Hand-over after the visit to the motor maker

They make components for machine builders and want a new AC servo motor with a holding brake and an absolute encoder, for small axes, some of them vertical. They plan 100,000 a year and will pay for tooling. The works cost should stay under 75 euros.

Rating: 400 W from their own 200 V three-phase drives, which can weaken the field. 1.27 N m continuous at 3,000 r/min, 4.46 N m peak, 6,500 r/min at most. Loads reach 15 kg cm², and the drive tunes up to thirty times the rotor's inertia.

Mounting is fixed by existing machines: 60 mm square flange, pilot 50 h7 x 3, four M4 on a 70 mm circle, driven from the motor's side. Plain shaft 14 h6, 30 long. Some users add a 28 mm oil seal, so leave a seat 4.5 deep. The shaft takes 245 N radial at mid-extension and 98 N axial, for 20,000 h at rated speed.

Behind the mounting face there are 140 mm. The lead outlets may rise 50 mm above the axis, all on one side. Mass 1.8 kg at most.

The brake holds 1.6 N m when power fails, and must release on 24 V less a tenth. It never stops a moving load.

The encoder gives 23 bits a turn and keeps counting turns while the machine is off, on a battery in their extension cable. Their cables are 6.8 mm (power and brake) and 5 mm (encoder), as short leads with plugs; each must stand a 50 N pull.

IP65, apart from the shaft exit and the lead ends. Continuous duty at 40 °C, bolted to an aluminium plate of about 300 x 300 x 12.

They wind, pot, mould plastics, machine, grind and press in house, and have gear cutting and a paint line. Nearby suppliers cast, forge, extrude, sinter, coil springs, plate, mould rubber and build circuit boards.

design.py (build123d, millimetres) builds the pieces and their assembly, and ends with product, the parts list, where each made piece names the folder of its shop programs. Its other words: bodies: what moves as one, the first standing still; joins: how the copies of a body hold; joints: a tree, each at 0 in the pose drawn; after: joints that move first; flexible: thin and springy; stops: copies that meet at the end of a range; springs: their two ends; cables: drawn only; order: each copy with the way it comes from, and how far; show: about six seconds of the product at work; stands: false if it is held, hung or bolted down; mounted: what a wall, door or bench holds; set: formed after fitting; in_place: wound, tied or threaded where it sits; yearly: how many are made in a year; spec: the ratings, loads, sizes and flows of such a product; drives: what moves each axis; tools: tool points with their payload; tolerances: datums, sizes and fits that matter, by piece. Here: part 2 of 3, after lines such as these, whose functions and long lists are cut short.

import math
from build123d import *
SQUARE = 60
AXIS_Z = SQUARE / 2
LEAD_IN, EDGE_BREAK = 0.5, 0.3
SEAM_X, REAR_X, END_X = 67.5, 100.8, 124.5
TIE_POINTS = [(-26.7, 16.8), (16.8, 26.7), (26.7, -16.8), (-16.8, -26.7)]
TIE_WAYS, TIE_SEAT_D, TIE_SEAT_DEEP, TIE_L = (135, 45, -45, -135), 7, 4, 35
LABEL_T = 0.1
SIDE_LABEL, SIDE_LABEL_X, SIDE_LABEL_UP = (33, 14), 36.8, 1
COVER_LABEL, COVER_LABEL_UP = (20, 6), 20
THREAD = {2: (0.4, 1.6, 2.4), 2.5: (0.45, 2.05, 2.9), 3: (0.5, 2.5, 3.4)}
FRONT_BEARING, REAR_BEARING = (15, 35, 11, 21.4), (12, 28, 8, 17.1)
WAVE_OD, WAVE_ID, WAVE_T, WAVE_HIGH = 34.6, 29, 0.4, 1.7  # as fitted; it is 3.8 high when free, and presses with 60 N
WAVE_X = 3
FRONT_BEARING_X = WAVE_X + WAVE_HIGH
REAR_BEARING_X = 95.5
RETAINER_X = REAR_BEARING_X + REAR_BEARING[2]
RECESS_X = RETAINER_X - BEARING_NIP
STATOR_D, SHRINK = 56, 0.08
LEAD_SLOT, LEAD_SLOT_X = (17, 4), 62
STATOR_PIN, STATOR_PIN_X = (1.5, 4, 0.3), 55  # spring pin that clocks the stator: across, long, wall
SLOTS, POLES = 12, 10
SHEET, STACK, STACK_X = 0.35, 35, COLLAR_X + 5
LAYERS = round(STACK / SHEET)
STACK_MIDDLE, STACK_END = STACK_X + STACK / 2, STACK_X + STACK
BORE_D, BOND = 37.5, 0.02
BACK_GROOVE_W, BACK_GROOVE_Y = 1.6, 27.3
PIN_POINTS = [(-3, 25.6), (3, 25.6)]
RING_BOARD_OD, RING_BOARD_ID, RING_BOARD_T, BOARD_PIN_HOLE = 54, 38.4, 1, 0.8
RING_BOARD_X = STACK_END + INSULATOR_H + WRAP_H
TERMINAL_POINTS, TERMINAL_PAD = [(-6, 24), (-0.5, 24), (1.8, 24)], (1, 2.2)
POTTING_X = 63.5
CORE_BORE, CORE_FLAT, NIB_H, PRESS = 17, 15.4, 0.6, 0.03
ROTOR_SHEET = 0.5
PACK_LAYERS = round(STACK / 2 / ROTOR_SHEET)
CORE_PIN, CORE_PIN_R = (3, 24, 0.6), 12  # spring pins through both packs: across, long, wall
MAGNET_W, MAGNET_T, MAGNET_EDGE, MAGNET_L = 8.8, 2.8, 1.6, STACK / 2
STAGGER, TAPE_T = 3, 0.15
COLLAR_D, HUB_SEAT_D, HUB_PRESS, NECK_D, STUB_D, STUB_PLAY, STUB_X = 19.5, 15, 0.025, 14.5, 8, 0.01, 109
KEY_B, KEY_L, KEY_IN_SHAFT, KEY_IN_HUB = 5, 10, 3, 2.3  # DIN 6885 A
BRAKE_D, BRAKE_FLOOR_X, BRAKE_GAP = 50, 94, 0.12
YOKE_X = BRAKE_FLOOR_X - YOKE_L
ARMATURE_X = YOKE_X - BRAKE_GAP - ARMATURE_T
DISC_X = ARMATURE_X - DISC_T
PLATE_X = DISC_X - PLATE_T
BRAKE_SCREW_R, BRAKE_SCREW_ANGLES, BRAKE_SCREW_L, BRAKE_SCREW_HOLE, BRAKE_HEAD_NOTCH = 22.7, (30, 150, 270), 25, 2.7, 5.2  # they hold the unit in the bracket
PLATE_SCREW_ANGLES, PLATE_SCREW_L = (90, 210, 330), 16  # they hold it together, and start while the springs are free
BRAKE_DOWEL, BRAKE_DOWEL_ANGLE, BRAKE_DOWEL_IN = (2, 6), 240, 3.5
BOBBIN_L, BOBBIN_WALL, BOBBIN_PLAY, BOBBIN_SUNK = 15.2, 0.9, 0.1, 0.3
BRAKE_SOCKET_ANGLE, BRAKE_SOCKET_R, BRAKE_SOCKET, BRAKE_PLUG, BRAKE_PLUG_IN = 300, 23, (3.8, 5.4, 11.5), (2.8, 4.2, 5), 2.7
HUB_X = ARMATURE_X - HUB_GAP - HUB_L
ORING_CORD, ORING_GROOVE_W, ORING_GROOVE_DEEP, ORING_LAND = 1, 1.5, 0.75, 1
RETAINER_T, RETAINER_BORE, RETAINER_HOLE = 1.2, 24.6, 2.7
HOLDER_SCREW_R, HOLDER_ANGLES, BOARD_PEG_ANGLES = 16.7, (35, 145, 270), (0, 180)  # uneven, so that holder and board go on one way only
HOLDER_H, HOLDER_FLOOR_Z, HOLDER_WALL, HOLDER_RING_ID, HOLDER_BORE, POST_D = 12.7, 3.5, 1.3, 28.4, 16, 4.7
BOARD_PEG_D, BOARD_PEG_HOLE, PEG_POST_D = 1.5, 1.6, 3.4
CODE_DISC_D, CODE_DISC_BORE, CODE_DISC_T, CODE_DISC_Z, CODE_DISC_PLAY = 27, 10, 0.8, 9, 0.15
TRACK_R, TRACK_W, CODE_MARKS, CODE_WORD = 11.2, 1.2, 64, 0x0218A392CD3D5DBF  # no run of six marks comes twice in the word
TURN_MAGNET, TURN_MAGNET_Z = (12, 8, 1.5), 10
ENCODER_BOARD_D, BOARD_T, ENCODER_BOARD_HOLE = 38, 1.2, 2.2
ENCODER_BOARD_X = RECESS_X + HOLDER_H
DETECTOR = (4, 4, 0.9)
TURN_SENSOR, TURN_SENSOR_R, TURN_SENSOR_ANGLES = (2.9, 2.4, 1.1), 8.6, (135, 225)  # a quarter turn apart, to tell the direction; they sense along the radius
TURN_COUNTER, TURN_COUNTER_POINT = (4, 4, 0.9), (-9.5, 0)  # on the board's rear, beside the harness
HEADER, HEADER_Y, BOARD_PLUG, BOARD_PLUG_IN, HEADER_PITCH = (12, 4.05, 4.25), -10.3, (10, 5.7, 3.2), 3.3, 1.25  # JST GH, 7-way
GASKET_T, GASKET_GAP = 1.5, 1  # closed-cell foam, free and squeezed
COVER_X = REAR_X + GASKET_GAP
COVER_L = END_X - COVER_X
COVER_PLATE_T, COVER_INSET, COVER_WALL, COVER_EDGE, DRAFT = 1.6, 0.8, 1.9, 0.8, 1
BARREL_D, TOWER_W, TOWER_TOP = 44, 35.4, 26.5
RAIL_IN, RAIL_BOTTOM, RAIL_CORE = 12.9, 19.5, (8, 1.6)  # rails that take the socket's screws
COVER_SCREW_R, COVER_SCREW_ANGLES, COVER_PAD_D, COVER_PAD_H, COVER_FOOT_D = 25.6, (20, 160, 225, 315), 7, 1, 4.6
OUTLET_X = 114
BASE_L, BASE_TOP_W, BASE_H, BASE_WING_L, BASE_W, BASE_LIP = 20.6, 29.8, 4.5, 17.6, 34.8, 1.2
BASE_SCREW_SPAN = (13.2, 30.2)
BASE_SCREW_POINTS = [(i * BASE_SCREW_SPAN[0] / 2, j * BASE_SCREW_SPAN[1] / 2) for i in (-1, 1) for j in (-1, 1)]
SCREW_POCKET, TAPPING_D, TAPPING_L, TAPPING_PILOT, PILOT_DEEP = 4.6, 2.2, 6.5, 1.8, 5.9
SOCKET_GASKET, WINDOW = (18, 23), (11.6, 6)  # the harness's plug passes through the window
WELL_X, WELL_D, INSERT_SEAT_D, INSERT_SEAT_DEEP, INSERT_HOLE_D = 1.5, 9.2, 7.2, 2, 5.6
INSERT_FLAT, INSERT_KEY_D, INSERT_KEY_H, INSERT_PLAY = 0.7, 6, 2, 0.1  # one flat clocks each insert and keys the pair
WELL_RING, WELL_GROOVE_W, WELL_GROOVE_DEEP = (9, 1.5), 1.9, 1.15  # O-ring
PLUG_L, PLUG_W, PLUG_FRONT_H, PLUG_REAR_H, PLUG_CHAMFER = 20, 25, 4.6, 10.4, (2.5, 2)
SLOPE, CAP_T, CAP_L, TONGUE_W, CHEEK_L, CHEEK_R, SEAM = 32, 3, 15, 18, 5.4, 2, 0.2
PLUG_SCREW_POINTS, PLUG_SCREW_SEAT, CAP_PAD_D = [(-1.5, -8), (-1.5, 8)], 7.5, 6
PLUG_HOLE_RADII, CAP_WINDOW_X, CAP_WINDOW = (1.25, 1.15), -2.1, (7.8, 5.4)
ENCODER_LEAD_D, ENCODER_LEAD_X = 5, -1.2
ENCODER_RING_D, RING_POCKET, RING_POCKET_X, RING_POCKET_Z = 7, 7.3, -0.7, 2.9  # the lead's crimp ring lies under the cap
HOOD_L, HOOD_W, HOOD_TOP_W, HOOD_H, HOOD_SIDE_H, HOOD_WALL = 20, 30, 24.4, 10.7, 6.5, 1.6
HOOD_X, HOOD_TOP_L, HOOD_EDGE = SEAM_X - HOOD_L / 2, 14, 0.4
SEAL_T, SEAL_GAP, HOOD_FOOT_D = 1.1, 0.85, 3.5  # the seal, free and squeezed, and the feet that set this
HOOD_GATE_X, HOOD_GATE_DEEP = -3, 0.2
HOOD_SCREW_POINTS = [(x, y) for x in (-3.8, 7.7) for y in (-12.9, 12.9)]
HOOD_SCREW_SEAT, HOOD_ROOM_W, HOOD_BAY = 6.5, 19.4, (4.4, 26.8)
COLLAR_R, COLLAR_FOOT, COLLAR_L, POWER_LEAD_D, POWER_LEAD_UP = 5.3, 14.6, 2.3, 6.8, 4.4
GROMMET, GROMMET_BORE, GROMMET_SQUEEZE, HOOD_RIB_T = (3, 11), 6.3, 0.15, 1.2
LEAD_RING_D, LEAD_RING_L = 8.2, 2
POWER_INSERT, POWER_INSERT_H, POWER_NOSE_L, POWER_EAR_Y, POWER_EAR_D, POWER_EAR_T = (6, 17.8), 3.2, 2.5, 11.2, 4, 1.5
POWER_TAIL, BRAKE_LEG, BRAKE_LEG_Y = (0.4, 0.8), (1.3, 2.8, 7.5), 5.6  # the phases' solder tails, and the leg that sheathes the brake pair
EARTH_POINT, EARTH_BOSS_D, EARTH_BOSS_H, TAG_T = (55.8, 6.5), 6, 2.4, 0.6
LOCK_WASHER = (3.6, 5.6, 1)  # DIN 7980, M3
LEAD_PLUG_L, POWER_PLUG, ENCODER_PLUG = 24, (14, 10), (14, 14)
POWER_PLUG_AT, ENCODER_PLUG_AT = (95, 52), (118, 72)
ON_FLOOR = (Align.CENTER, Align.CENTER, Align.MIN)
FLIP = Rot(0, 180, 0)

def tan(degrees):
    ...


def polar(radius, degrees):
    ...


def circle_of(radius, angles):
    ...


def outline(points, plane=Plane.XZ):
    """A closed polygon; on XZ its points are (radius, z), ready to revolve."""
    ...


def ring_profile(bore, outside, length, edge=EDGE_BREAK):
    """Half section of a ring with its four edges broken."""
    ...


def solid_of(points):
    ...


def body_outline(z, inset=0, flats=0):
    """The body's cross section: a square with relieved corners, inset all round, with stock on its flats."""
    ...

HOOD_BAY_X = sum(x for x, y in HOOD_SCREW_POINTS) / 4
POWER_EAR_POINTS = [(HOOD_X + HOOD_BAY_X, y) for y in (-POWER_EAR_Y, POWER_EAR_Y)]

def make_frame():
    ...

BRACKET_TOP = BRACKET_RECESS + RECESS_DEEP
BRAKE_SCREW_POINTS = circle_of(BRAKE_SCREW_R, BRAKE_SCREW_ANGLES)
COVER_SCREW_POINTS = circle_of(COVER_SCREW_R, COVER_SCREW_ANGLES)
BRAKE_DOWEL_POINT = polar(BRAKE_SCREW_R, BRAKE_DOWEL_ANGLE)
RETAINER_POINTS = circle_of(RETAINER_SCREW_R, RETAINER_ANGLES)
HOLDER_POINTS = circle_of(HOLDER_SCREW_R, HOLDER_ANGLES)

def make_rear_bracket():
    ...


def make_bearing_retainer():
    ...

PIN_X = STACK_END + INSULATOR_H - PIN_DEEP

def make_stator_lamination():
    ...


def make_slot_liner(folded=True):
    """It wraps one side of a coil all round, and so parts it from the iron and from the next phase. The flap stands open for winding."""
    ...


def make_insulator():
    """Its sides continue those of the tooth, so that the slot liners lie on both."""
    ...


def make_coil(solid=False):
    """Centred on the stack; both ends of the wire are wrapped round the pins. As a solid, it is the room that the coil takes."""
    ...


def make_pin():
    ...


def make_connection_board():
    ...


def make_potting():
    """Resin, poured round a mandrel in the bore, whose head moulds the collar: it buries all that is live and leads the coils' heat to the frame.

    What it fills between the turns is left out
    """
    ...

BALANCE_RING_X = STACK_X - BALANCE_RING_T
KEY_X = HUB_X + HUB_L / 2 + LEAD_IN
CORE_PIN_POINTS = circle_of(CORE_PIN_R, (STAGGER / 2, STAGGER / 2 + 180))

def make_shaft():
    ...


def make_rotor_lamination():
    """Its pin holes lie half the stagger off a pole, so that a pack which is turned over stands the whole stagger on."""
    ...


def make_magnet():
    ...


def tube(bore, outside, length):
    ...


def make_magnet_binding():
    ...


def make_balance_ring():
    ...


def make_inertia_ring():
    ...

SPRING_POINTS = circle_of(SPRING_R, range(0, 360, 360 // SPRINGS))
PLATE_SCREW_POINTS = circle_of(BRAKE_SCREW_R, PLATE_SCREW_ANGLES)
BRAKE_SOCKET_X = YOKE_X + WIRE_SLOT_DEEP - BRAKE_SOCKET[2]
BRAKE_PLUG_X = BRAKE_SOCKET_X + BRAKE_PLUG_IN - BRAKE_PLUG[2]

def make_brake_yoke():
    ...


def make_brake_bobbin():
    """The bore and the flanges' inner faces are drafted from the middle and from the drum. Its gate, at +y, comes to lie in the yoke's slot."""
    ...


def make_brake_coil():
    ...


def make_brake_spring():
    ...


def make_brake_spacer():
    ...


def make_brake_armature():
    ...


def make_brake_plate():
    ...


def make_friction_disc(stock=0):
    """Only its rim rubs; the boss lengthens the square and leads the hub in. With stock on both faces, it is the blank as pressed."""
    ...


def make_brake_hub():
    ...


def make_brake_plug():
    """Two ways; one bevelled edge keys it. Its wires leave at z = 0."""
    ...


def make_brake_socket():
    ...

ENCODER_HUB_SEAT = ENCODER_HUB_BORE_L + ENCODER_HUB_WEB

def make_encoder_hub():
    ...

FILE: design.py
def make_code_disc():
    with BuildPart() as disc:
        add(tube(CODE_DISC_BORE, CODE_DISC_D, CODE_DISC_T))
        with BuildSketch(Plane.XY.offset(CODE_DISC_T)):
            with PolarLocations(TRACK_R + 0.7, CODE_MARKS):
                Rectangle(TRACK_W, 0.55)
            with Locations(*[Rot(0, 0, 360 / CODE_MARKS * n) * Pos(TRACK_R - 0.7, 0) for n in range(CODE_MARKS) if CODE_WORD >> n & 1]):
                Rectangle(TRACK_W, 0.8)
        extrude(amount=-0.1, mode=Mode.SUBTRACT)
    return disc.part


def make_turn_magnet():
    return solid_of(ring_profile(TURN_MAGNET[1], TURN_MAGNET[0], TURN_MAGNET[2], 0.2))


BOARD_PEG_POINTS = circle_of(HOLDER_SCREW_R, BOARD_PEG_ANGLES)


def make_encoder_holder():
    """Its three feet pilot in the bracket's recess, and two pegs locate the board; floor and ring keep grease and dust from the disc."""
    rise, ring = HOLDER_H - HOLDER_FLOOR_Z, HOLDER_RING_ID / 2 + HOLDER_WALL
    with BuildPart() as holder:
        with BuildSketch(Plane.XY.offset(HOLDER_FLOOR_Z)):
            with Locations(*HOLDER_POINTS):
                Circle(POST_D / 2)
        extrude(amount=-HOLDER_FLOOR_Z, taper=DRAFT / 2)
        with Locations((0, 0, HOLDER_FLOOR_Z)):
            Cone(ring, ring - rise * tan(DRAFT / 2), rise, align=ON_FLOOR)
            with Locations(*HOLDER_POINTS):
                Cone(POST_D / 2, POST_D / 2 - rise * tan(DRAFT / 2), rise, align=ON_FLOOR)
            with Locations(*BOARD_PEG_POINTS):
                Cone(PEG_POST_D / 2, PEG_POST_D / 2 - rise * tan(DRAFT / 2), rise, align=ON_FLOOR)
        with Locations(*[(x, y, HOLDER_H) for x, y in BOARD_PEG_POINTS]):
            add(solid_of([(0, 0), (BOARD_PEG_D / 2, 0), (BOARD_PEG_D / 2 - 0.02, BOARD_T), (BOARD_PEG_D / 2 - EDGE_BREAK, BOARD_T + LEAD_IN), (0, BOARD_T + LEAD_IN)]))
        with Locations((0, 0, HOLDER_FLOOR_Z + HOLDER_WALL)):
            Cone(HOLDER_RING_ID / 2 - 0.15, HOLDER_RING_ID / 2, rise - HOLDER_WALL, align=ON_FLOOR, mode=Mode.SUBTRACT)
        Cylinder(HOLDER_BORE / 2, HOLDER_H, align=ON_FLOOR, mode=Mode.SUBTRACT)
        for x, y in HOLDER_POINTS:
            with Locations((x, y, 0)):
                add(solid_of([(0, 0), (1.2, 0), (1.1, HOLDER_FLOOR_Z), (1.2, HOLDER_H), (0, HOLDER_H)]), mode=Mode.SUBTRACT)
    return holder.part


def make_detector():
    with BuildPart() as detector:
        Box(*DETECTOR, align=ON_FLOOR)
        Box(DETECTOR[0] - 1, DETECTOR[1] - 1, 0.1, align=ON_FLOOR, mode=Mode.SUBTRACT)  # its window
    return detector.part


def make_chip(size):
    with BuildPart() as chip:
        Box(*size, align=ON_FLOOR)
    return chip.part


def make_encoder_board():
    with BuildPart() as board:
        with BuildSketch():
            Circle(ENCODER_BOARD_D / 2)
            with Locations(*HOLDER_POINTS):
                Circle(ENCODER_BOARD_HOLE / 2, mode=Mode.SUBTRACT)
            with Locations(*BOARD_PEG_POINTS):
                Circle(BOARD_PEG_HOLE / 2, mode=Mode.SUBTRACT)
        extrude(amount=BOARD_T)
    return board.part


def make_board_plug():
    """Placed as it sits in the header; it lies off centre there, so that it goes in one way only."""
    with BuildPart() as plug:
        with Locations((0, HEADER[1] / 2 - BOARD_PLUG_IN, 0.3)):
            Box(*BOARD_PLUG, align=(Align.CENTER, Align.MIN, Align.MIN))
        with Locations((0, HEADER[1] / 2, 0.3 + BOARD_PLUG[2])):  # the thumb pad of its latch
            Box(4, 2, 0.9, align=(Align.CENTER, Align.MIN, Align.MIN))
    return plug.part


def make_board_header():
    """Its mouth faces +y."""
    with BuildPart() as header:
        Box(*HEADER, align=ON_FLOOR)
        add(make_board_plug(), mode=Mode.SUBTRACT)
    return header.part


COVER_TOP = Plane((0, TOWER_TOP, OUTLET_X - COVER_X), x_dir=(0, 0, 1), z_dir=(0, 1, 0))  # the tower's top: along, across
COVER_BORE_R = BARREL_D / 2 - COVER_WALL
COVER_BAYS = [(TOWER_W - 2 * COVER_WALL, RAIL_BOTTOM, 0.8), (2 * RAIL_IN, TOWER_TOP - COVER_WALL, 2)]  # in the tower: width, height, corner


def cover_room():
    """The cover's hollow, at its mouth."""
    with BuildSketch() as room:
        Circle(COVER_BORE_R)
        for bay in COVER_BAYS:
            RectangleRounded(*bay, align=(Align.CENTER, Align.MIN))
    return room.sketch


def cover_hollow():
    deep = COVER_L - COVER_WALL
    with BuildPart() as hollow:
        Cone(COVER_BORE_R, COVER_BORE_R - deep * tan(DRAFT), deep, align=ON_FLOOR)
        for bay in COVER_BAYS:
            with BuildSketch():
                RectangleRounded(*bay, align=(Align.CENTER, Align.MIN))
            extrude(amount=deep, taper=DRAFT)
    return hollow.part


def make_encoder_cover():
    with BuildPart() as cover:
        Cone(BARREL_D / 2, BARREL_D / 2 - COVER_L * tan(DRAFT), COVER_L, align=ON_FLOOR)
        fillet(cover.faces().sort_by(Axis.Z)[-1].edges(), COVER_EDGE)
        lean = COVER_L * tan(DRAFT)
        extrude(outline([(-TOWER_W / 2, 0), (TOWER_W / 2, 0), (TOWER_W / 2 - lean, COVER_L), (lean - TOWER_W / 2, COVER_L)]), amount=TOWER_TOP, dir=(0, 1, 0))
        extrude(body_outline(0, COVER_INSET), amount=COVER_PLATE_T)
        with Locations(*[(x, y, -GASKET_GAP) for x, y in COVER_SCREW_POINTS]):  # feet that stand on the bracket and set the gasket's squeeze
            Cone(COVER_FOOT_D / 2 - 0.05, COVER_FOOT_D / 2, GASKET_GAP, align=ON_FLOOR)
        with Locations(*[(x, y, COVER_PLATE_T) for x, y in COVER_SCREW_POINTS]):
            Cone(COVER_PAD_D / 2, COVER_PAD_D / 2 - 0.2, COVER_PAD_H, align=ON_FLOOR)
            Cylinder(THREAD[2.5][2] / 2, 2 * (COVER_PLATE_T + GASKET_GAP + COVER_PAD_H), mode=Mode.SUBTRACT)
        add(cover_hollow(), mode=Mode.SUBTRACT)
        with BuildSketch(COVER_TOP):
            RectangleRounded(*WINDOW, 1.5)
        extrude(amount=-COVER_WALL - 1, taper=3, mode=Mode.SUBTRACT)
        with BuildSketch(COVER_TOP):
            with Locations(*BASE_SCREW_POINTS):
                Circle(TAPPING_PILOT / 2)
        extrude(amount=-PILOT_DEEP, taper=DRAFT / 2, mode=Mode.SUBTRACT)
        with BuildSketch(COVER_TOP):  # the rails are cored out between the screws
            with GridLocations(0, BASE_SCREW_SPAN[1], 1, 2):
                SlotOverall(*RAIL_CORE)
        extrude(amount=-PILOT_DEEP + 0.5, taper=DRAFT, mode=Mode.SUBTRACT)
    return cover.part


def make_cover_gasket():
    with BuildPart() as gasket:
        extrude(body_outline(0, COVER_INSET), amount=GASKET_T)
        extrude(cover_room(), amount=GASKET_T, mode=Mode.SUBTRACT)
        with BuildSketch():
            for angle in COVER_SCREW_ANGLES:  # notches for the cover's feet
                with Locations(polar(COVER_SCREW_R + 4, angle)):
                    SlotCenterToCenter(8, COVER_FOOT_D + 0.2, rotation=angle)
        extrude(amount=GASKET_T, mode=Mode.SUBTRACT)
    return gasket.part


# ---------------------------------------------------------------- encoder outlet


def screw_pocket(x, y, seat):
    """A round-ended pocket for a screw's head, open to the nearer side; it widens upward."""
    with BuildPart() as pocket:
        with BuildSketch(Plane.XY.offset(seat)):
            with Locations((x, y + math.copysign(3, y))):
                SlotCenterToCenter(6, SCREW_POCKET, rotation=90)
        extrude(amount=6, taper=-DRAFT)
    return pocket.part


def keyed(d, z):
    """A circle on the connector's axis, with one flat toward the rear."""
    with BuildSketch(Plane((WELL_X, 0, z))) as section:
        Circle(d / 2)
        with Locations((d / 2 - INSERT_FLAT, 0)):
            Rectangle(d, d, align=(Align.MIN, Align.CENTER), mode=Mode.SUBTRACT)
    return section.sketch


def make_socket_base():
    with BuildPart() as base:
        with BuildSketch():
            RectangleRounded(BASE_WING_L, BASE_W, 1.6)
        extrude(amount=BASE_H, taper=DRAFT)
        half = [(BASE_W / 2 + 0.1, 0), (BASE_W / 2 + 0.1, BASE_LIP), (BASE_TOP_W / 2 - 0.3, BASE_H)]
        extrude(outline([*half, *[(-y, z) for y, z in half[::-1]]], Plane.YZ), amount=BASE_L, both=True, mode=Mode.INTERSECT)
        with BuildSketch():
            Rectangle(BASE_L, BASE_TOP_W)
        extrude(amount=BASE_H, taper=DRAFT)
        for x, y in BASE_SCREW_POINTS:
            add(screw_pocket(x, y, BASE_LIP), mode=Mode.SUBTRACT)
        with Locations(*BASE_SCREW_POINTS):
            Cylinder(TAPPING_D / 2 + 0.1, BASE_H, align=ON_FLOOR, mode=Mode.SUBTRACT)
        with BuildSketch():  # recess for the gasket
            RectangleRounded(SOCKET_GASKET[0] + 0.6, SOCKET_GASKET[1] + 0.6, 2.3)
        extrude(amount=GASKET_GAP, taper=3, mode=Mode.SUBTRACT)
        extrude(keyed(INSERT_SEAT_D, BASE_H), amount=-INSERT_SEAT_DEEP, mode=Mode.SUBTRACT)
        with Locations((WELL_X, 0)):
            Cylinder(INSERT_HOLE_D / 2, BASE_H, align=ON_FLOOR, mode=Mode.SUBTRACT)
        with Locations((WELL_X, 0, BASE_H - WELL_GROOVE_DEEP)):
            add(tube(sum(WELL_RING) - WELL_GROOVE_W, sum(WELL_RING) + WELL_GROOVE_W, WELL_GROOVE_DEEP), mode=Mode.SUBTRACT)
        with Locations(*[(x, y, BASE_H) for x, y in PLUG_SCREW_POINTS]):  # for the brass inserts
            CounterBoreHole(1.1, 1.5, 3, BASE_H)
    return base.part


def make_socket_gasket():
    with BuildPart() as gasket:
        with BuildSketch():
            RectangleRounded(*SOCKET_GASKET, 2)
            RectangleRounded(*WINDOW, 1.5, mode=Mode.SUBTRACT)
        extrude(amount=GASKET_T)
    return gasket.part


PLUG_FRONT = -PLUG_L / 2
CAP_DROP = CAP_T / math.cos(math.radians(SLOPE))  # the cap's thickness, measured upright


def slope_at(x, drop=0):
    """A point on the plug's sloping top, or so far below it."""
    return x, PLUG_FRONT_H - drop + (x - PLUG_FRONT) * tan(SLOPE)


CAP_PAD_Z = slope_at(PLUG_SCREW_POINTS[0][0], CAP_DROP)[1]
# The lead leaves square to the cap; this plane is the far face of its crimp ring, on which the socket insert bears
LEAD_ENTRY = Pos(ENCODER_LEAD_X, 0, slope_at(ENCODER_LEAD_X, CAP_DROP)[1]) * Rot(0, -SLOPE, 0) * Pos(0, 0, -LEAD_RING_L)


def cap_plan(seam=0):
    """The cap seen from above: a tongue between the body's two rounded cheeks, and two wings behind them."""
    wing, tongue = PLUG_FRONT + CHEEK_L + SEAM - seam, TONGUE_W / 2 + seam
    half = [(PLUG_FRONT - 10 * seam, tongue), (wing, tongue), (wing, PLUG_W / 2 + seam), (PLUG_L, PLUG_W / 2 + seam)]
    with BuildSketch() as plan:
        add(outline([*[(x, -y) for x, y in half], *half[::-1]], Plane.XY))
        fillet([v for v in plan.vertices() if abs(v.X - wing) + abs(abs(v.Y) - tongue) < 0.01], CHEEK_R - seam)
    return plan.sketch


def make_plug_body():
    rear, cheek = PLUG_L / 2, PLUG_FRONT + CHEEK_L + 1
    ridge = PLUG_FRONT + (PLUG_REAR_H - PLUG_FRONT_H + CAP_DROP) / tan(SLOPE)
    with BuildPart() as body:
        extrude(outline([(PLUG_FRONT, 0), (rear, 0), (rear, PLUG_REAR_H - PLUG_CHAMFER[1]), (rear - PLUG_CHAMFER[0], PLUG_REAR_H), (ridge, PLUG_REAR_H),
                         slope_at(cheek, CAP_DROP), slope_at(cheek), slope_at(PLUG_FRONT)]), amount=PLUG_W, both=True)
        with BuildSketch():
            RectangleRounded(PLUG_L, PLUG_W, 0.6)
        extrude(amount=PLUG_REAR_H, taper=DRAFT, mode=Mode.INTERSECT)
        with BuildPart(mode=Mode.SUBTRACT):  # the cap's bed
            extrude(cap_plan(SEAM), amount=PLUG_REAR_H, dir=(0, 0, 1), taper=-DRAFT)
            extrude(outline([slope_at(PLUG_FRONT - 1, CAP_DROP), slope_at(cheek + 1, CAP_DROP), (cheek + 1, PLUG_REAR_H), (PLUG_FRONT - 1, PLUG_REAR_H)]), amount=PLUG_W, both=True, mode=Mode.INTERSECT)
        with Locations(*[(x, y, CAP_PAD_Z) for x, y in PLUG_SCREW_POINTS]):
            Cone(CAP_PAD_D / 2 + 0.05, CAP_PAD_D / 2 + 0.25, 4, align=ON_FLOOR, mode=Mode.SUBTRACT)
        with Locations(*PLUG_SCREW_POINTS):
            Cone(*PLUG_HOLE_RADII, CAP_PAD_Z, align=ON_FLOOR, mode=Mode.SUBTRACT)
        add(plug_hollow(), mode=Mode.SUBTRACT)
        with BuildSketch(Plane((RING_POCKET_X, 0, RING_POCKET_Z))):  # the pocket of the lead's crimp ring
            RectangleRounded(RING_POCKET, RING_POCKET, 2.5)
        extrude(amount=PLUG_REAR_H, taper=-DRAFT, mode=Mode.SUBTRACT)
    return body.part


def plug_hollow():
    """The well for the contact insert, and two cored pockets behind the screws."""
    with BuildPart() as hollow:
        extrude(keyed(WELL_D, 0), amount=PLUG_REAR_H, taper=DRAFT)
        for y in (-8.3, 8.3):
            for z in (0, PLUG_REAR_H):
                with BuildSketch(Plane((5.5, y, z))):
                    RectangleRounded(5.8 - 2 * z * tan(DRAFT), 5 - 2 * z * tan(DRAFT), 0.8)
            loft(ruled=True)
        roof = PLUG_REAR_H - HOOD_WALL - 0.8
        start = PLUG_FRONT + (roof - PLUG_FRONT_H + CAP_DROP + HOOD_WALL) / tan(SLOPE)
        extrude(outline([(-5, 0), (PLUG_L, 0), (PLUG_L, roof), (start, roof), slope_at(-5, CAP_DROP + HOOD_WALL)]), amount=PLUG_W, both=True, mode=Mode.INTERSECT)
    return hollow.part


def make_plug_cap():
    end = PLUG_FRONT + CAP_L * math.cos(math.radians(SLOPE))
    heel = end + CAP_T * math.sin(math.radians(SLOPE))
    with BuildPart() as cap:
        extrude(outline([slope_at(PLUG_FRONT, CAP_DROP), slope_at(heel, CAP_DROP), slope_at(end), slope_at(PLUG_FRONT)]), amount=PLUG_W, both=True)
        with BuildPart():  # level pads under the screws
            with Locations(*[(x, y, CAP_PAD_Z) for x, y in PLUG_SCREW_POINTS]):
                Cone(CAP_PAD_D / 2 - 0.1, CAP_PAD_D / 2, 2.5, align=ON_FLOOR)
            extrude(outline([slope_at(PLUG_FRONT, 1), slope_at(heel, 1), (heel, 0), (PLUG_FRONT, 0)]), amount=PLUG_W, both=True, mode=Mode.INTERSECT)
        extrude(cap_plan(), amount=2 * PLUG_REAR_H, dir=(0, 0, 1), taper=DRAFT, mode=Mode.INTERSECT)
        with Locations(*[(x, y, PLUG_SCREW_SEAT) for x, y in PLUG_SCREW_POINTS]):
            Cone(2.1, 2.25, 6, align=ON_FLOOR, mode=Mode.SUBTRACT)
            Cylinder(1.15, 6, mode=Mode.SUBTRACT)
        with BuildSketch(Plane.XY.offset(3)) as window:  # the lead leaves through it, slanting forward
            with Locations((CAP_WINDOW_X, 0)):
                Rectangle(*CAP_WINDOW)
            fillet(window.vertices().group_by(Axis.X)[0], CAP_WINDOW[1] / 2 - 0.3)
            fillet(window.vertices().group_by(Axis.X)[-1], 1)
        extrude(amount=PLUG_REAR_H, taper=-DRAFT, mode=Mode.SUBTRACT)
    return cap.part


def make_encoder_pin_insert():
    """The fixed half of the seven-way connector."""
    with BuildPart() as insert:
        extrude(keyed(INSERT_SEAT_D - 2 * BOND, -INSERT_SEAT_DEEP), amount=INSERT_SEAT_DEEP + 0.5)
        with Locations((WELL_X, 0, GASKET_T - BASE_H)):
            Cylinder(INSERT_HOLE_D / 2 - BOND, BASE_H - GASKET_T - INSERT_SEAT_DEEP, align=ON_FLOOR)
        extrude(keyed(INSERT_KEY_D, 0.5), amount=INSERT_KEY_H)
        chamfer(insert.edges().group_by(Axis.Z)[-1], LEAD_IN)
    return insert.part


def make_encoder_socket_insert():
    with BuildPart() as insert:
        extrude(keyed(WELL_D - 4 * BOND, 0.5), amount=5.8, taper=DRAFT)
        with Locations(LEAD_ENTRY):  # the lead's sealed entry
            Box(2 * WELL_D, 2 * WELL_D, WELL_D, align=ON_FLOOR, mode=Mode.SUBTRACT)
        extrude(keyed(INSERT_KEY_D + 2 * INSERT_PLAY, 0.5), amount=INSERT_KEY_H + INSERT_PLAY, mode=Mode.SUBTRACT)
    return insert.part


def make_encoder_lead_ring():
    """Crimped on the encoder lead's sheath; it bears on the cap when the lead is pulled."""
    return tube(ENCODER_LEAD_D, ENCODER_RING_D, LEAD_RING_L)


# ---------------------------------------------------------------- power outlet

HOOD_ROOM_L, HOOD_ROOM_H = HOOD_L - 2 * HOOD_WALL, HOOD_H - HOOD_WALL


def hood_room():
    """The hood's hollow, in plan: a bay reaches out between each side's two screws, and two ribs flank the grommet"""
    with BuildSketch() as room:
        RectangleRounded(HOOD_ROOM_L, HOOD_ROOM_W, 0.6)
        with Locations((HOOD_BAY_X, 0)):
            RectangleRounded(*HOOD_BAY, 0.6)
        with Locations((-HOOD_ROOM_L / 2, 0)):
            with GridLocations(0, GROMMET[1] - 2 * GROMMET_SQUEEZE + HOOD_RIB_T, 1, 2):
                Rectangle(2 * GROMMET[0], HOOD_RIB_T, mode=Mode.SUBTRACT)
    return room.sketch


def hood_section(wall=0):
    half = [(HOOD_W / 2 + 1 - wall, 0), (HOOD_W / 2 + 1 - wall, HOOD_SIDE_H - 1.5 - wall / 3), (HOOD_TOP_W / 2 - wall / 2, HOOD_H - wall)]
    return outline([*half, *[(-y, z) for y, z in half[::-1]]], Plane.YZ)


def hood_profile(wall=0):
    """Seen from the side, the top falls away to the rear."""
    rear = HOOD_L / 2 + 1
    fall = (HOOD_H - HOOD_SIDE_H - 0.3) / (HOOD_L - HOOD_TOP_L)
    knee = HOOD_TOP_L - HOOD_L / 2 - wall / 3
    return outline([(-HOOD_L, 0), (rear, 0), (rear, HOOD_H - wall - (rear - knee) * fall), (knee, HOOD_H - wall), (-HOOD_L, HOOD_H - wall)])


def hood_hollow():
    with BuildPart() as hollow:
        extrude(hood_room(), amount=HOOD_ROOM_H, taper=DRAFT / 2)
        extrude(hood_section(HOOD_WALL), amount=HOOD_L, both=True, mode=Mode.INTERSECT)
        extrude(hood_profile(HOOD_WALL), amount=HOOD_W, both=True, mode=Mode.INTERSECT)
    return hollow.part


def make_power_hood():
    front = -HOOD_L / 2
    with BuildPart() as hood:
        with BuildSketch():
            RectangleRounded(HOOD_L, HOOD_W, 0.8)
        extrude(amount=HOOD_H, taper=DRAFT)
        extrude(hood_section(), amount=HOOD_L, both=True, mode=Mode.INTERSECT)
        extrude(hood_profile(), amount=HOOD_W, both=True, mode=Mode.INTERSECT)
        fillet([edge for edge in hood.faces().sort_by(Axis.Z)[-1].edges()], HOOD_EDGE)
        with BuildPart() as collar:
            with BuildSketch(Plane.YZ.offset(front + 0.5)):
                with BuildLine():
                    shoulder = polar(COLLAR_R, 22)
                    ThreePointArc((shoulder[0], POWER_LEAD_UP + shoulder[1]), (0, POWER_LEAD_UP + COLLAR_R), (-shoulder[0], POWER_LEAD_UP + shoulder[1]))
                    Polyline((-shoulder[0], POWER_LEAD_UP + shoulder[1]), (-COLLAR_FOOT / 2, 0), (COLLAR_FOOT / 2, 0), (shoulder[0], POWER_LEAD_UP + shoulder[1]))
                make_face()
            extrude(amount=COLLAR_L + 0.5, dir=(-1, 0, 0))
            chamfer([edge for edge in collar.faces().sort_by(Axis.X)[0].edges() if edge.center().Z > 0.1], LEAD_IN)
        for x, y in HOOD_SCREW_POINTS:
            if x < 0:
                add(screw_pocket(x, y, HOOD_SCREW_SEAT), mode=Mode.SUBTRACT)
            else:  # the rear pockets are open to the end too
                with BuildSketch(Plane.XY.offset(HOOD_SCREW_SEAT)):
                    with Locations((x + 3, y + math.copysign(3, y))):
                        RectangleRounded(SCREW_POCKET + 6, SCREW_POCKET + 6, SCREW_POCKET / 2)
                extrude(amount=6, taper=-DRAFT, mode=Mode.SUBTRACT)
        with Locations(*[(x, y, -SEAL_GAP) for x, y in HOOD_SCREW_POINTS]):  # feet that stand on the frame, and the screws' holes
            Cone(HOOD_FOOT_D / 2 - 0.03, HOOD_FOOT_D / 2, SEAL_GAP, align=ON_FLOOR)
            Cone(1.15, 1.08, SEAL_GAP + HOOD_SCREW_SEAT, align=ON_FLOOR, mode=Mode.SUBTRACT)
        add(hood_hollow(), mode=Mode.SUBTRACT)
        with BuildSketch(Plane.YZ.offset(front + HOOD_WALL + 0.5)):
            with Locations((0, POWER_LEAD_UP)):
                Circle(POWER_LEAD_D / 2 + 0.05)
        extrude(amount=-HOOD_WALL - COLLAR_L - 1, taper=-DRAFT / 2, mode=Mode.SUBTRACT)
        with Locations((HOOD_GATE_X, 0, HOOD_H - HOOD_GATE_DEEP)):  # the dimple of its gate
            Cone(1.1, 1.3, HOOD_GATE_DEEP, align=ON_FLOOR, mode=Mode.SUBTRACT)
            Cylinder(0.6, HOOD_GATE_DEEP, align=ON_FLOOR)
    return hood.part


def make_power_seal():
    """A gasket under the hood's rim, with an upright grommet that grips the lead."""
    wall = -HOOD_ROOM_L / 2
    with BuildPart() as seal:
        with BuildSketch():
            RectangleRounded(HOOD_L + 0.4, HOOD_W + 0.8, 0.8)
            add(hood_room(), mode=Mode.SUBTRACT)
            with Locations((wall, 0)):
                Rectangle(*GROMMET, align=(Align.MIN, Align.CENTER))
            with Locations(*HOOD_SCREW_POINTS):  # holes for the hood's feet
                Circle(HOOD_FOOT_D / 2 + 0.05, mode=Mode.SUBTRACT)
        extrude(amount=SEAL_T)
        with BuildSketch(Plane.XY.offset(SEAL_T)):
            with Locations((wall, 0)):
                Rectangle(*GROMMET, align=(Align.MIN, Align.CENTER))
        extrude(amount=SEAL_GAP + HOOD_ROOM_H + GROMMET_SQUEEZE - SEAL_T, taper=DRAFT / 2)
        with BuildSketch(Plane.YZ.offset(wall)):
            with Locations((0, SEAL_GAP + POWER_LEAD_UP)):
                Circle(GROMMET_BORE / 2)
        extrude(amount=GROMMET[0], mode=Mode.SUBTRACT)
    return seal.part


def make_lead_ring():
    """Crimped on the power lead's sheath; it bears on the grommet when the lead is pulled."""
    return tube(POWER_LEAD_D, LEAD_RING_D, LEAD_RING_L)


POWER_INSERT_X = HOOD_X + HOOD_ROOM_L / 2 - 0.2 - POWER_INSERT[0] / 2
TAIL_X = RING_BOARD_X + RING_BOARD_T
BRAKE_LEG_X = POTTING_X + 0.2  # its rear face stands out of the resin


def contact_shroud(play=0):
    """The keyed boss by which the two halves of the power connector mate."""
    with BuildSketch(Plane.XY.offset(POWER_INSERT_H)) as shroud:
        Rectangle(POWER_INSERT[0] - 2 + 2 * play, POWER_INSERT[1] - 2 + 2 * play)
        chamfer(shroud.vertices().group_by(Axis.X)[0], 1.2)
    return shroud.sketch


def make_power_pin_insert():
    """The receptacle: two ears screw it to the frame, and three tails reach down onto the connection board."""
    with BuildPart() as insert:
        with BuildSketch():
            RectangleRounded(*POWER_INSERT, 0.6)
        extrude(amount=POWER_INSERT_H)
        extrude(contact_shroud(), amount=2.5)
        chamfer(insert.edges().group_by(Axis.Z)[-1], LEAD_IN)
        with BuildSketch():
            for x, y in POWER_EAR_POINTS:
                with Locations((x - POWER_INSERT_X, y)):
                    Circle(POWER_EAR_D / 2)
                    with Locations((POWER_EAR_D / 4, -math.copysign(POWER_EAR_D / 2, y))):
                        Rectangle(POWER_EAR_D / 2, POWER_EAR_D)
                    Circle(1.1, mode=Mode.SUBTRACT)
        extrude(amount=POWER_EAR_T)
        with BuildSketch():  # its nose sits in the frame's slot
            with Locations((LEAD_SLOT_X - POWER_INSERT_X, 0)):
                SlotOverall(LEAD_SLOT[0] - 0.2, LEAD_SLOT[1] - 0.2, rotation=90)
        extrude(amount=-POWER_NOSE_L)
        for across, up in TERMINAL_POINTS:
            with Locations((TAIL_X - POWER_INSERT_X, across)):
                Box(*POWER_TAIL, SQUARE / 2 - up + 1, align=(Align.MIN, Align.CENTER, Align.MAX))
        with Locations((BRAKE_LEG_X - POWER_INSERT_X, BRAKE_LEG_Y)):
            Box(*BRAKE_LEG, align=(Align.MAX, Align.CENTER, Align.MAX))
    return insert.part


def make_earth_tag():
    """The receptacle's earth contact ends in this eye."""
    with BuildPart() as tag:
        with BuildSketch():
            Circle(LOCK_WASHER[1] / 2)
            Rectangle(POWER_INSERT_X - POWER_INSERT[0] / 2 - EARTH_POINT[0], 3, align=(Align.MIN, Align.CENTER))
            Circle(1.6, mode=Mode.SUBTRACT)
        extrude(amount=TAG_T)
    return tag.part


def make_power_socket_insert():
    with BuildPart() as insert:
        with BuildSketch(Plane.XY.offset(POWER_INSERT_H)):
            RectangleRounded(*POWER_INSERT, 0.6)
        extrude(amount=SEAL_GAP + HOOD_ROOM_H - POWER_INSERT_H)
        extrude(Pos(HOOD_X - POWER_INSERT_X, 0, SEAL_GAP) * hood_profile(HOOD_WALL), amount=HOOD_W, both=True, mode=Mode.INTERSECT)
        extrude(contact_shroud(INSERT_PLAY), amount=2.5 + INSERT_PLAY, mode=Mode.SUBTRACT)
    return insert.part


def lead_plug(width, height, columns, rows):
    """A free plug with its latch, lying on z = 0; the lead enters at x = 0."""
    with BuildPart() as plug:
        Box(LEAD_PLUG_L, width, height, align=(Align.MIN, Align.CENTER, Align.MIN))
        fillet(plug.edges().filter_by(Axis.X), 0.8)
        extrude(outline([(4, height), (8, height), (8, height + 1), (20, height + 1), (21, height + 2.2), (4, height + 2.2)]), amount=2, both=True)
        with BuildSketch(Plane.YZ.offset(LEAD_PLUG_L)):
            with Locations((0, height / 2)):
                with GridLocations(4.2, 4.2, columns, rows):
                    Rectangle(3.2, 3.2)
        extrude(amount=-9, mode=Mode.SUBTRACT)
    return plug.part


def make_power_lead_plug():
    return lead_plug(*POWER_PLUG, 3, 2)


def make_encoder_lead_plug():
    return lead_plug(*ENCODER_PLUG, 3, 3)

# ---------------------------------------------------------------- standard parts


def ball_track(bearing, play=0):
    """The room that the balls sweep."""
    ball = 0.3 * (bearing[1] - bearing[0])
    with BuildPart() as track:
        with Locations((0, 0, bearing[2] / 2)):
            Torus((bearing[0] + bearing[1]) / 4, ball / 2 + play)
    return track.part


def make_inner_ring(bearing):
    with BuildPart() as ring:
        revolve(outline(ring_profile(bearing[0], bearing[3], bearing[2])), Axis.Z)
        add(ball_track(bearing, 0.02), mode=Mode.SUBTRACT)
    return ring.part


def make_outer_ring(bearing):
    """With its balls and both seals, which lie a little below its faces."""
    inside, outside, width, rim = bearing[3] / 2 + 0.05, bearing[1] / 2, bearing[2], bearing[1] / 2 - 2.2
    near = [(inside, EDGE_BREAK), (rim, EDGE_BREAK), (rim, 0), (outside - EDGE_BREAK, 0), (outside, EDGE_BREAK)]
    with BuildPart() as ring:
        revolve(outline([*near, *[(r, width - z) for r, z in near[::-1]]]), Axis.Z)
        add(ball_track(bearing))
    return ring.part


def make_wave_washer():
    wave, turns = (WAVE_HIGH - WAVE_T) / 2, range(0, 360, 10)
    rims = [Edge.make_spline([(*polar(d / 2, a), wave + polar(wave, 3 * a)[0]) for a in turns], periodic=True) for d in (WAVE_ID, WAVE_OD)]
    with BuildPart() as washer:
        extrude(Face.make_surface_from_curves(*rims), amount=WAVE_T, dir=(0, 0, 1))
    return washer.part


def make_key():
    with BuildPart() as key:
        with BuildSketch():
            SlotOverall(KEY_L, KEY_B)
        extrude(amount=KEY_B)
        chamfer(key.faces().sort_by(Axis.Z)[0].edges() + key.faces().sort_by(Axis.Z)[-1].edges(), EDGE_BREAK)
    return key.part


def make_o_ring(bore, cord):
    with BuildPart() as ring:
        Torus((bore + cord) / 2, cord / 2)
    return ring.part


def make_screw(size, length, head, height, crown, key=None, point=0.12):
    """A screw whose head narrows to crown; it has a hexagon socket of size key, or else a cross recess."""
    tip, rim = point * size, height * (0.9 if head - crown < 0.6 else 0.4)
    with BuildPart() as screw:
        revolve(outline([(0, -length), (size / 2 - min(tip, 0.4 * size), -length), (size / 2, tip - length), (size / 2, 0), (head / 2, 0), (head / 2, rim), (crown / 2, height), (0, height)]), Axis.Z)
        with BuildSketch(Plane.XY.offset(height)):
            if key:
                RegularPolygon(key / 2, 6, major_radius=False)
            else:
                Rectangle(size, size / 4)
                Rectangle(size / 4, size)
        extrude(amount=-0.55 * height, mode=Mode.SUBTRACT)
    return screw.part


def make_brass_insert():
    with BuildPart() as insert:
        with BuildSketch():
            Circle(1.5)
            Circle(1, mode=Mode.SUBTRACT)
        extrude(amount=-3)
    return insert.part


def make_dowel(d, length):
    return solid_of([(0, 0), (0.4 * d, 0), (d / 2, 0.1 * d), (d / 2, length - 0.1 * d), (0.4 * d, length), (0, length)])


def make_spring_pin(d, length, wall):
    """ISO 8752, as it sits in its hole."""
    with BuildPart() as pin:
        Cylinder(d / 2, length, align=ON_FLOOR)
        chamfer(pin.edges().filter_by(GeomType.CIRCLE), wall / 2)
        Cylinder(d / 2 - wall, length, align=ON_FLOOR, mode=Mode.SUBTRACT)
        Box(d, 0.12 * d, length, align=(Align.MIN, Align.CENTER, Align.MIN), mode=Mode.SUBTRACT)
    return pin.part


def make_lock_washer():
    """Pressed flat."""
    with BuildPart() as washer:
        add(tube(*LOCK_WASHER))
        with Locations(Location((LOCK_WASHER[1] / 2, 0, LOCK_WASHER[2] / 2), (30, 0, 0))):
            Box(LOCK_WASHER[1] / 2, 0.2, 4, mode=Mode.SUBTRACT)
    return washer.part


def make_label(size):
    with BuildPart() as label:
        Box(*size, LABEL_T, align=ON_FLOOR)
    return label.part


# ---------------------------------------------------------------- assembly


def at(x, angle=0, point=(0, 0)):
    """On the motor's axis at station x, turned by angle, then moved to point."""
    return Plane((x, 0, AXIS_Z), x_dir=(0, 1, 0), z_dir=(1, 0, 0)).location * Rot(0, 0, angle) * Pos(*point)


TEETH = [360 / SLOTS * k for k in range(SLOTS)]
BASE_Z = AXIS_Z + TOWER_TOP
PLUG_Z = BASE_Z + BASE_H
HOOD_Z = SQUARE + SEAL_GAP
LEAD_Z = HOOD_Z + POWER_LEAD_UP
EARTH_Z = SQUARE + EARTH_BOSS_H
BOBBIN_X = YOKE_X + BOBBIN_SUNK

if __name__ == "__main__":
    stator_lamination, rotor_lamination, liner, insulator, coil, pin = make_stator_lamination(), make_rotor_lamination(), make_slot_liner(), make_insulator(), make_coil(), make_pin()
    magnet, core_pin, spring, spacer, brass_insert = make_magnet(), make_spring_pin(*CORE_PIN), make_brake_spring(), make_brake_spacer(), make_brass_insert()
    tie_screw, hub_screw = (make_screw(3, length, 5.5, 3, 5, 2.5) for length in (TIE_L, 8))
    retainer_screw, cover_screw, plate_screw = (make_screw(2.5, length, 4.7, 1.4, 2.2, 1.5) for length in (6, 8, PLATE_SCREW_L))
    outlet_screw, receptacle_screw, encoder_screw = (make_screw(2, length, 4, 1.6, 2.4) for length in (10, 5, 18))
    brake_screw, earth_screw = make_screw(2.5, BRAKE_SCREW_L, 4.5, 2.5, 4.1, 2), make_screw(3, 6, 5.6, 2.4, 3.2)
    tapping_screw = make_screw(TAPPING_D, TAPPING_L, 4.2, 1.8, 2.8, point=0.8)
    turn_sensor = make_chip(TURN_SENSOR)
    assembly = Compound(children=[
        at(0) * make_frame(),  # Frame-1
        at(SEAM_X) * make_rear_bracket(),  # Rear bracket-1
        at(SEAM_X - ORING_LAND - ORING_GROOVE_W / 2) * make_o_ring(STATOR_D - 2 * ORING_CORD, ORING_CORD),  # Spigot O-ring-1
        *[at(REAR_X - TIE_SEAT_DEEP, 0, point) * tie_screw for point in TIE_POINTS],  # Tie screw, thread lock
        *[at(STACK_X + SHEET * layer, tooth) * stator_lamination for tooth in TEETH for layer in range(LAYERS)],  # Stator lamination
        *[at(STACK_MIDDLE, tooth) * side * liner for tooth in TEETH for side in (Pos(), FLIP)],  # Slot liner
        *[at(x, tooth) * side * insulator for tooth in TEETH for x, side in ((STACK_X, FLIP), (STACK_END, Pos()))],  # Insulator
        *[at(STACK_MIDDLE, tooth) * coil for tooth in TEETH],  # Stator coil
        *[at(PIN_X, tooth, point) * pin for tooth in TEETH for point in PIN_POINTS],  # Coil pin
        at(RING_BOARD_X) * make_connection_board(),  # Connection board-1
        Pos(STATOR_PIN_X, 0, AXIS_Z + BACK_GROOVE_Y + 0.05) * make_spring_pin(*STATOR_PIN),  # Stator pin-1
        at(0) * make_potting(),  # Stator potting-1
        at(0) * make_shaft(),  # Shaft-1
        at(BALANCE_RING_X) * make_balance_ring(),  # Balance ring-1
        *[pack * Pos(0, 0, ROTOR_SHEET * layer) * rotor_lamination for pack in (at(STACK_X), at(STACK_END, STAGGER) * FLIP) for layer in range(PACK_LAYERS)],  # Rotor lamination
        *[at(STACK_MIDDLE - CORE_PIN[1] / 2, 0, point) * core_pin for point in CORE_PIN_POINTS],  # Core pin
        *[at(STACK_X + MAGNET_L * row, 360 / POLES * pole + STAGGER * row, (CORE_FLAT, 0)) * magnet for row in range(2) for pole in range(POLES)],  # Rotor magnet
        at(STACK_X) * make_magnet_binding(),  # Magnet binding-1
        at(STACK_END) * make_inertia_ring(),  # Inertia ring-1
        at(KEY_X, 0, (HUB_SEAT_D / 2 - KEY_IN_SHAFT, 0)) * Rot(0, 90, 0) * make_key(),  # Hub key-1
        at(HUB_X) * make_brake_hub(),  # Brake hub-1
        at(WAVE_X) * make_wave_washer(),  # Wave washer-1
        at(FRONT_BEARING_X) * make_inner_ring(FRONT_BEARING),  # Front bearing inner ring-1
        at(FRONT_BEARING_X) * make_outer_ring(FRONT_BEARING),  # Front bearing outer ring-1
        at(REAR_BEARING_X) * make_inner_ring(REAR_BEARING),  # Rear bearing inner ring-1
        at(REAR_BEARING_X) * make_outer_ring(REAR_BEARING),  # Rear bearing outer ring-1
        at(RETAINER_X) * make_bearing_retainer(),  # Bearing retainer-1
        *[at(RETAINER_X + RETAINER_T, 0, point) * retainer_screw for point in RETAINER_POINTS],  # Retainer screw, thread lock
        at(YOKE_X) * make_brake_yoke(),  # Brake yoke-1
        at(BRAKE_FLOOR_X - BRAKE_DOWEL_IN, 0, BRAKE_DOWEL_POINT) * make_dowel(*BRAKE_DOWEL),  # Brake dowel-1
        at(BOBBIN_X, BRAKE_SOCKET_ANGLE - 90) * make_brake_bobbin(),  # Brake bobbin-1
        at(BOBBIN_X + BOBBIN_WALL) * make_brake_coil(),  # Brake coil-1
        at(BRAKE_SOCKET_X, BRAKE_SOCKET_ANGLE, (BRAKE_SOCKET_R, 0)) * make_brake_socket(),  # Brake socket-1
        at(BRAKE_PLUG_X, BRAKE_SOCKET_ANGLE, (BRAKE_SOCKET_R, 0)) * make_brake_plug(),  # Brake plug-1
        *[at(YOKE_X - BRAKE_GAP, 0, point) * spring for point in SPRING_POINTS],  # Brake spring
        *[at(DISC_X, 0, point) * spacer for point in PLATE_SCREW_POINTS],  # Brake spacer
        at(ARMATURE_X) * make_brake_armature(),  # Brake armature-1
        at(DISC_X) * make_friction_disc(),  # Brake friction disc-1
        at(PLATE_X) * make_brake_plate(),  # Brake plate-1
        *[at(PLATE_X, 0, point) * FLIP * plate_screw for point in PLATE_SCREW_POINTS],  # Plate screw, thread lock
        *[at(YOKE_X, 0, point) * FLIP * brake_screw for point in BRAKE_SCREW_POINTS],  # Brake screw, thread lock
        at(RECESS_X) * make_encoder_holder(),  # Encoder holder-1
        at(RETAINER_X) * make_encoder_hub(),  # Encoder hub-1
        at(RETAINER_X + CODE_DISC_Z) * make_code_disc(),  # Encoder disc-1
        at(RETAINER_X + TURN_MAGNET_Z) * make_turn_magnet(),  # Turn magnet-1
        at(RETAINER_X + ENCODER_HUB_SEAT) * hub_screw,  # Hub screw, thread lock-1
        at(ENCODER_BOARD_X) * make_encoder_board(),  # Encoder board-1
        at(ENCODER_BOARD_X - DETECTOR[2], 0, (TRACK_R, 0)) * make_detector(),  # Encoder detector-1
        *[at(ENCODER_BOARD_X - TURN_SENSOR[2], angle, (TURN_SENSOR_R, 0)) * turn_sensor for angle in TURN_SENSOR_ANGLES],  # Turn sensor
        at(ENCODER_BOARD_X + BOARD_T, 0, TURN_COUNTER_POINT) * make_chip(TURN_COUNTER),  # Turn counter-1
        at(ENCODER_BOARD_X + BOARD_T, 0, (0, HEADER_Y)) * make_board_header(),  # Board header-1
        at(ENCODER_BOARD_X + BOARD_T, 0, (0, HEADER_Y)) * make_board_plug(),  # Board plug-1
        *[at(ENCODER_BOARD_X + BOARD_T, 0, point) * encoder_screw for point in HOLDER_POINTS],  # Encoder screw, thread lock
        at(REAR_X) * make_cover_gasket(),  # Cover gasket-1
        at(COVER_X) * make_encoder_cover(),  # Encoder cover-1
        *[at(COVER_X + COVER_PLATE_T + COVER_PAD_H, 0, point) * cover_screw for point in COVER_SCREW_POINTS],  # Cover screw, thread lock
        Pos(OUTLET_X, 0, BASE_Z) * make_socket_gasket(),  # Socket gasket-1
        Pos(OUTLET_X, 0, BASE_Z) * make_socket_base(),  # Encoder socket base-1
        *[Pos(OUTLET_X + x, y, BASE_Z + BASE_LIP) * tapping_screw for x, y in BASE_SCREW_POINTS],  # Socket screw
        *[Pos(OUTLET_X + x, y, PLUG_Z) * brass_insert for x, y in PLUG_SCREW_POINTS],  # Brass insert
        Pos(OUTLET_X, 0, PLUG_Z) * make_encoder_pin_insert(),  # Encoder connector pins-1
        Pos(OUTLET_X, 0, PLUG_Z) * make_encoder_socket_insert(),  # Encoder connector sockets-1
        Pos(OUTLET_X, 0, PLUG_Z) * LEAD_ENTRY * make_encoder_lead_ring(),  # Encoder lead ring-1
        Pos(OUTLET_X + WELL_X, 0, PLUG_Z - WELL_GROOVE_DEEP + WELL_RING[1] / 2) * make_o_ring(*WELL_RING),  # Plug O-ring-1
        Pos(OUTLET_X, 0, PLUG_Z) * make_plug_body(),  # Encoder plug body-1
        Pos(OUTLET_X, 0, PLUG_Z) * make_plug_cap(),  # Encoder plug cap-1
        *[Pos(OUTLET_X + x, y, PLUG_Z + PLUG_SCREW_SEAT) * outlet_screw for x, y in PLUG_SCREW_POINTS],  # Plug screw, thread lock
        Pos(POWER_INSERT_X, 0, SQUARE) * make_power_pin_insert(),  # Power connector pins-1
        *[Pos(x, y, SQUARE + POWER_EAR_T) * receptacle_screw for x, y in POWER_EAR_POINTS],  # Receptacle screw, thread lock
        Pos(*EARTH_POINT, EARTH_Z) * make_earth_tag(),  # Earth tag-1
        Pos(*EARTH_POINT, EARTH_Z + TAG_T) * make_lock_washer(),  # Earth lock washer-1
        Pos(*EARTH_POINT, EARTH_Z + TAG_T + LOCK_WASHER[2]) * earth_screw,  # Earth screw-1
        Pos(POWER_INSERT_X, 0, SQUARE) * make_power_socket_insert(),  # Power connector sockets-1
        Pos(HOOD_X - HOOD_ROOM_L / 2 + GROMMET[0], 0, LEAD_Z) * Rot(0, 90, 0) * make_lead_ring(),  # Lead ring-1
        Pos(HOOD_X, 0, SQUARE) * make_power_seal(),  # Power seal-1
        Pos(HOOD_X, 0, HOOD_Z) * make_power_hood(),  # Power hood-1
        *[Pos(HOOD_X + x, y, HOOD_Z + HOOD_SCREW_SEAT) * outlet_screw for x, y in HOOD_SCREW_POINTS],  # Hood screw, thread lock
        Pos(*POWER_PLUG_AT, 0) * make_power_lead_plug(),  # Power lead plug-1
        Pos(*ENCODER_PLUG_AT, 0) * make_encoder_lead_plug(),  # Encoder lead plug-1
        Pos(SIDE_LABEL_X, -SQUARE / 2, AXIS_Z + SIDE_LABEL_UP) * Rot(90, 0, 0) * make_label(SIDE_LABEL),  # Side label-1
        Pos(COVER_X, -TOWER_W / 2, AXIS_Z + COVER_LABEL_UP) * Rot(0, 0, DRAFT) * Pos(OUTLET_X - COVER_X, 0) * Rot(90, 0, 0) * make_label(COVER_LABEL),  # Cover label-1
    ])


def copies(name, count, first=1):
    return [f"{name}-{n}" for n in range(first, first + count)]


def put(names, way, travel):
    return {"put": [names] if isinstance(names, str) else names, "from": way, "travel": travel}


def frame_point(x, across, up):
    """A point at station x, given across and up from the axis."""
    return [x, across, AXIS_Z + up]


def wire(d, colour, *points):
    return {"d": d, "finish": colour, "through": [["stator", list(point), list(way)] for point, way in points]}


FRONT, REAR, UP, DOWN, NEAR = [-1, 0, 0], [1, 0, 0], [0, 0, 1], [0, 0, -1], [0, -1, 0]
SEGMENTS = [copies("Stator lamination", LAYERS, 1 + LAYERS * k) for k in range(SLOTS)]
ROTOR_PACKS = [copies("Rotor lamination", PACK_LAYERS, 1 + PACK_LAYERS * row) for row in range(2)]
ROTOR_CORE, CORE_PINS, MAGNETS = ROTOR_PACKS[0] + ROTOR_PACKS[1], copies("Core pin", 2), copies("Rotor magnet", 2 * POLES)
TIE_SCREWS, BRAKE_SCREWS, RETAINER_SCREWS = copies("Tie screw, thread lock", 4), copies("Brake screw, thread lock", 3), copies("Retainer screw, thread lock", 3)


def radial(degrees, rear=0):
    return [rear, *polar(1, degrees)]


def brake_wire(side):
    """From the receptacle's leg it lies in the trough between the resin's collar and the spigot's bore, with the slack to plug it in while the seam is still open."""
    radius, x = BRAKE_SOCKET_R + 0.6 * side, POTTING_X + 1.3
    bow = [(frame_point(x, *polar(radius, angle)), radial(angle - 90)) for angle in (62, 30, 0, -30)]
    return wire(0.9, "yellow plastic", (frame_point(BRAKE_LEG_X, *polar(radius + 0.9, 77)), radial(-20, 0.5)), *bow,
                (frame_point(x - 0.7, *polar(radius, BRAKE_SOCKET_ANGLE + 8)), radial(BRAKE_SOCKET_ANGLE - 82)), (frame_point(BRAKE_PLUG_X, *polar(radius, BRAKE_SOCKET_ANGLE)), REAR))


def harness_wire(n, colour):
    """Its loop in the tower lets the cover stand 40 off while the plug is mated."""
    wide, close, low, high, turn = HEADER_PITCH * (3 - n), 0.8 * (3 - n), 18.2, 23.2, BRACKET_TOP + SEAM_X + 4
    mouth, over = HEADER_Y + HEADER[1] / 2 - BOARD_PLUG_IN + BOARD_PLUG[1], ENCODER_BOARD_X + BOARD_T + 1.9
    return wire(0.8, colour + " plastic", (frame_point(over, wide, mouth), UP), (frame_point(over + 1, wide, 17.3), UP), (frame_point(over - 2, wide, 20.3), FRONT),
                (frame_point(turn, close, low), FRONT), (frame_point(turn - (high - low) / 2, close, (low + high) / 2), UP), (frame_point(turn, close, high), REAR),
                (frame_point(OUTLET_X + WELL_X - 4, close, high), REAR), ((OUTLET_X + WELL_X, close, BASE_Z + GASKET_T), UP))


def segment_joins(k):
    """Bonding varnish joins the sheets, a laser seam the segments, the resin sets coil, insulators and pins, and the frame is shrunk over the ring."""
    stack, coil_k, pins = SEGMENTS[k], f"Stator coil-{k + 1}", copies("Coil pin", 2, 2 * k + 1)
    front, rear = copies("Insulator", 2, 2 * k + 1)
    return [*[[a, b, "glue"] for a, b in zip(stack, stack[1:])],
            *[[stack[n], SEGMENTS[k - 1][n], "weld"] for n in (0, LAYERS // 2, -1)],
            *[[sheet, "Frame-1", "glue"] for sheet in stack[::LAYERS // 4] + stack[-1:]],  # a shrink fit at 200 C on the whole ring of segments, with retaining compound
            [front, stack[0], "glue"], [rear, stack[-1], "glue"], [coil_k, front, "glue"], [coil_k, rear, "glue"], [coil_k, "Stator potting-1", "glue"],
            *[[film, coil_k, "glue"] for film in copies("Slot liner", 2, 2 * k + 1)],
            *[join for post in pins for join in ([post, rear, "glue"], [post, coil_k, "solder"], [post, "Connection board-1", "solder"])]]


def stacked(sheets, way):
    """The sheets gather in the die's choke, and leave it as one bonded pack."""
    return [{"put": sheets[:1]}, *[put(sheet, way, 2) for sheet in sheets[1:]]]


def segment_steps(k):
    right, left = copies("Slot liner", 2, 2 * k + 1)
    front, rear = copies("Insulator", 2, 2 * k + 1)
    return {"group": f"segment {k + 1}", "steps": [
        *stacked(SEGMENTS[k], REAR), put([right, left], REAR, STACK + 2),
        put(front, FRONT, 5), put(rear, REAR, 5), put(copies("Coil pin", 2, 2 * k + 1), REAR, 5), {"put": [f"Stator coil-{k + 1}"], "in_place": "wound"}]}


def made(folder, material, finish):
    return {"folder": folder, "material": material, "finish": finish}


def bought(name, material, finish, grams):
    return {"bought": name, "material": material, "finish": finish, "grams": grams}


BLACK, IVORY = "#1b1b1d plastic", "#e6e0cc plastic"
POWER_RECEPTACLE = "6-way motor receptacle, 250 V 12 A, keyed, with solder tails, earth eye and sheathed brake pair"
ENCODER_CONNECTOR, BOARD_CONNECTOR = "7-way encoder connector inserts with cable seal, keyed", "JST GH connector, 7-way, 1.25 mm pitch, side entry, latched, 105 C"
BRAKE_CONNECTOR = "2-way wire-to-wire connector, 1.25 mm pitch, keyed, 1 A, 125 C"
ENCODER_ENTRY = (Pos(OUTLET_X, 0, PLUG_Z) * LEAD_ENTRY).position
CAP_NORMAL = (-tan(SLOPE), 0, 1)

product = {
    "name": "AC servo motor 400 W, 60 mm flange, with holding brake and absolute encoder",
    "yearly": 100000,
    "pieces": {
        "Frame": made("frame", "aluminium A380", "aluminium"),
        "Rear bracket": made("rear_bracket", "aluminium A380", "aluminium"),
        "Bearing retainer": made("bearing_retainer", "steel DC01", "zinc steel"),
        "Stator lamination": made("stator_lamination", "electrical steel M270-35A", "steel"),
        "Slot liner": {**made("slot_liner", "PET", "white plastic"), "set": True},
        "Insulator": made("insulator", "PBT-GF30 V0", IVORY),
        "Connection board": made("connection_board", "FR4", "green"),
        "Shaft": made("shaft", "steel C45", "bright steel"),
        "Rotor lamination": made("rotor_lamination", "electrical steel M400-50A", "steel"),
        "Balance ring": made("balance_ring", "brass C260", "brass"),
        "Inertia ring": made("inertia_ring", "brass C360", "brass"),
        "Brake hub": made("brake_hub", "steel C45", "bright steel"),
        "Brake yoke": made("brake_yoke", "cold-heading steel C10C", "zinc steel"),
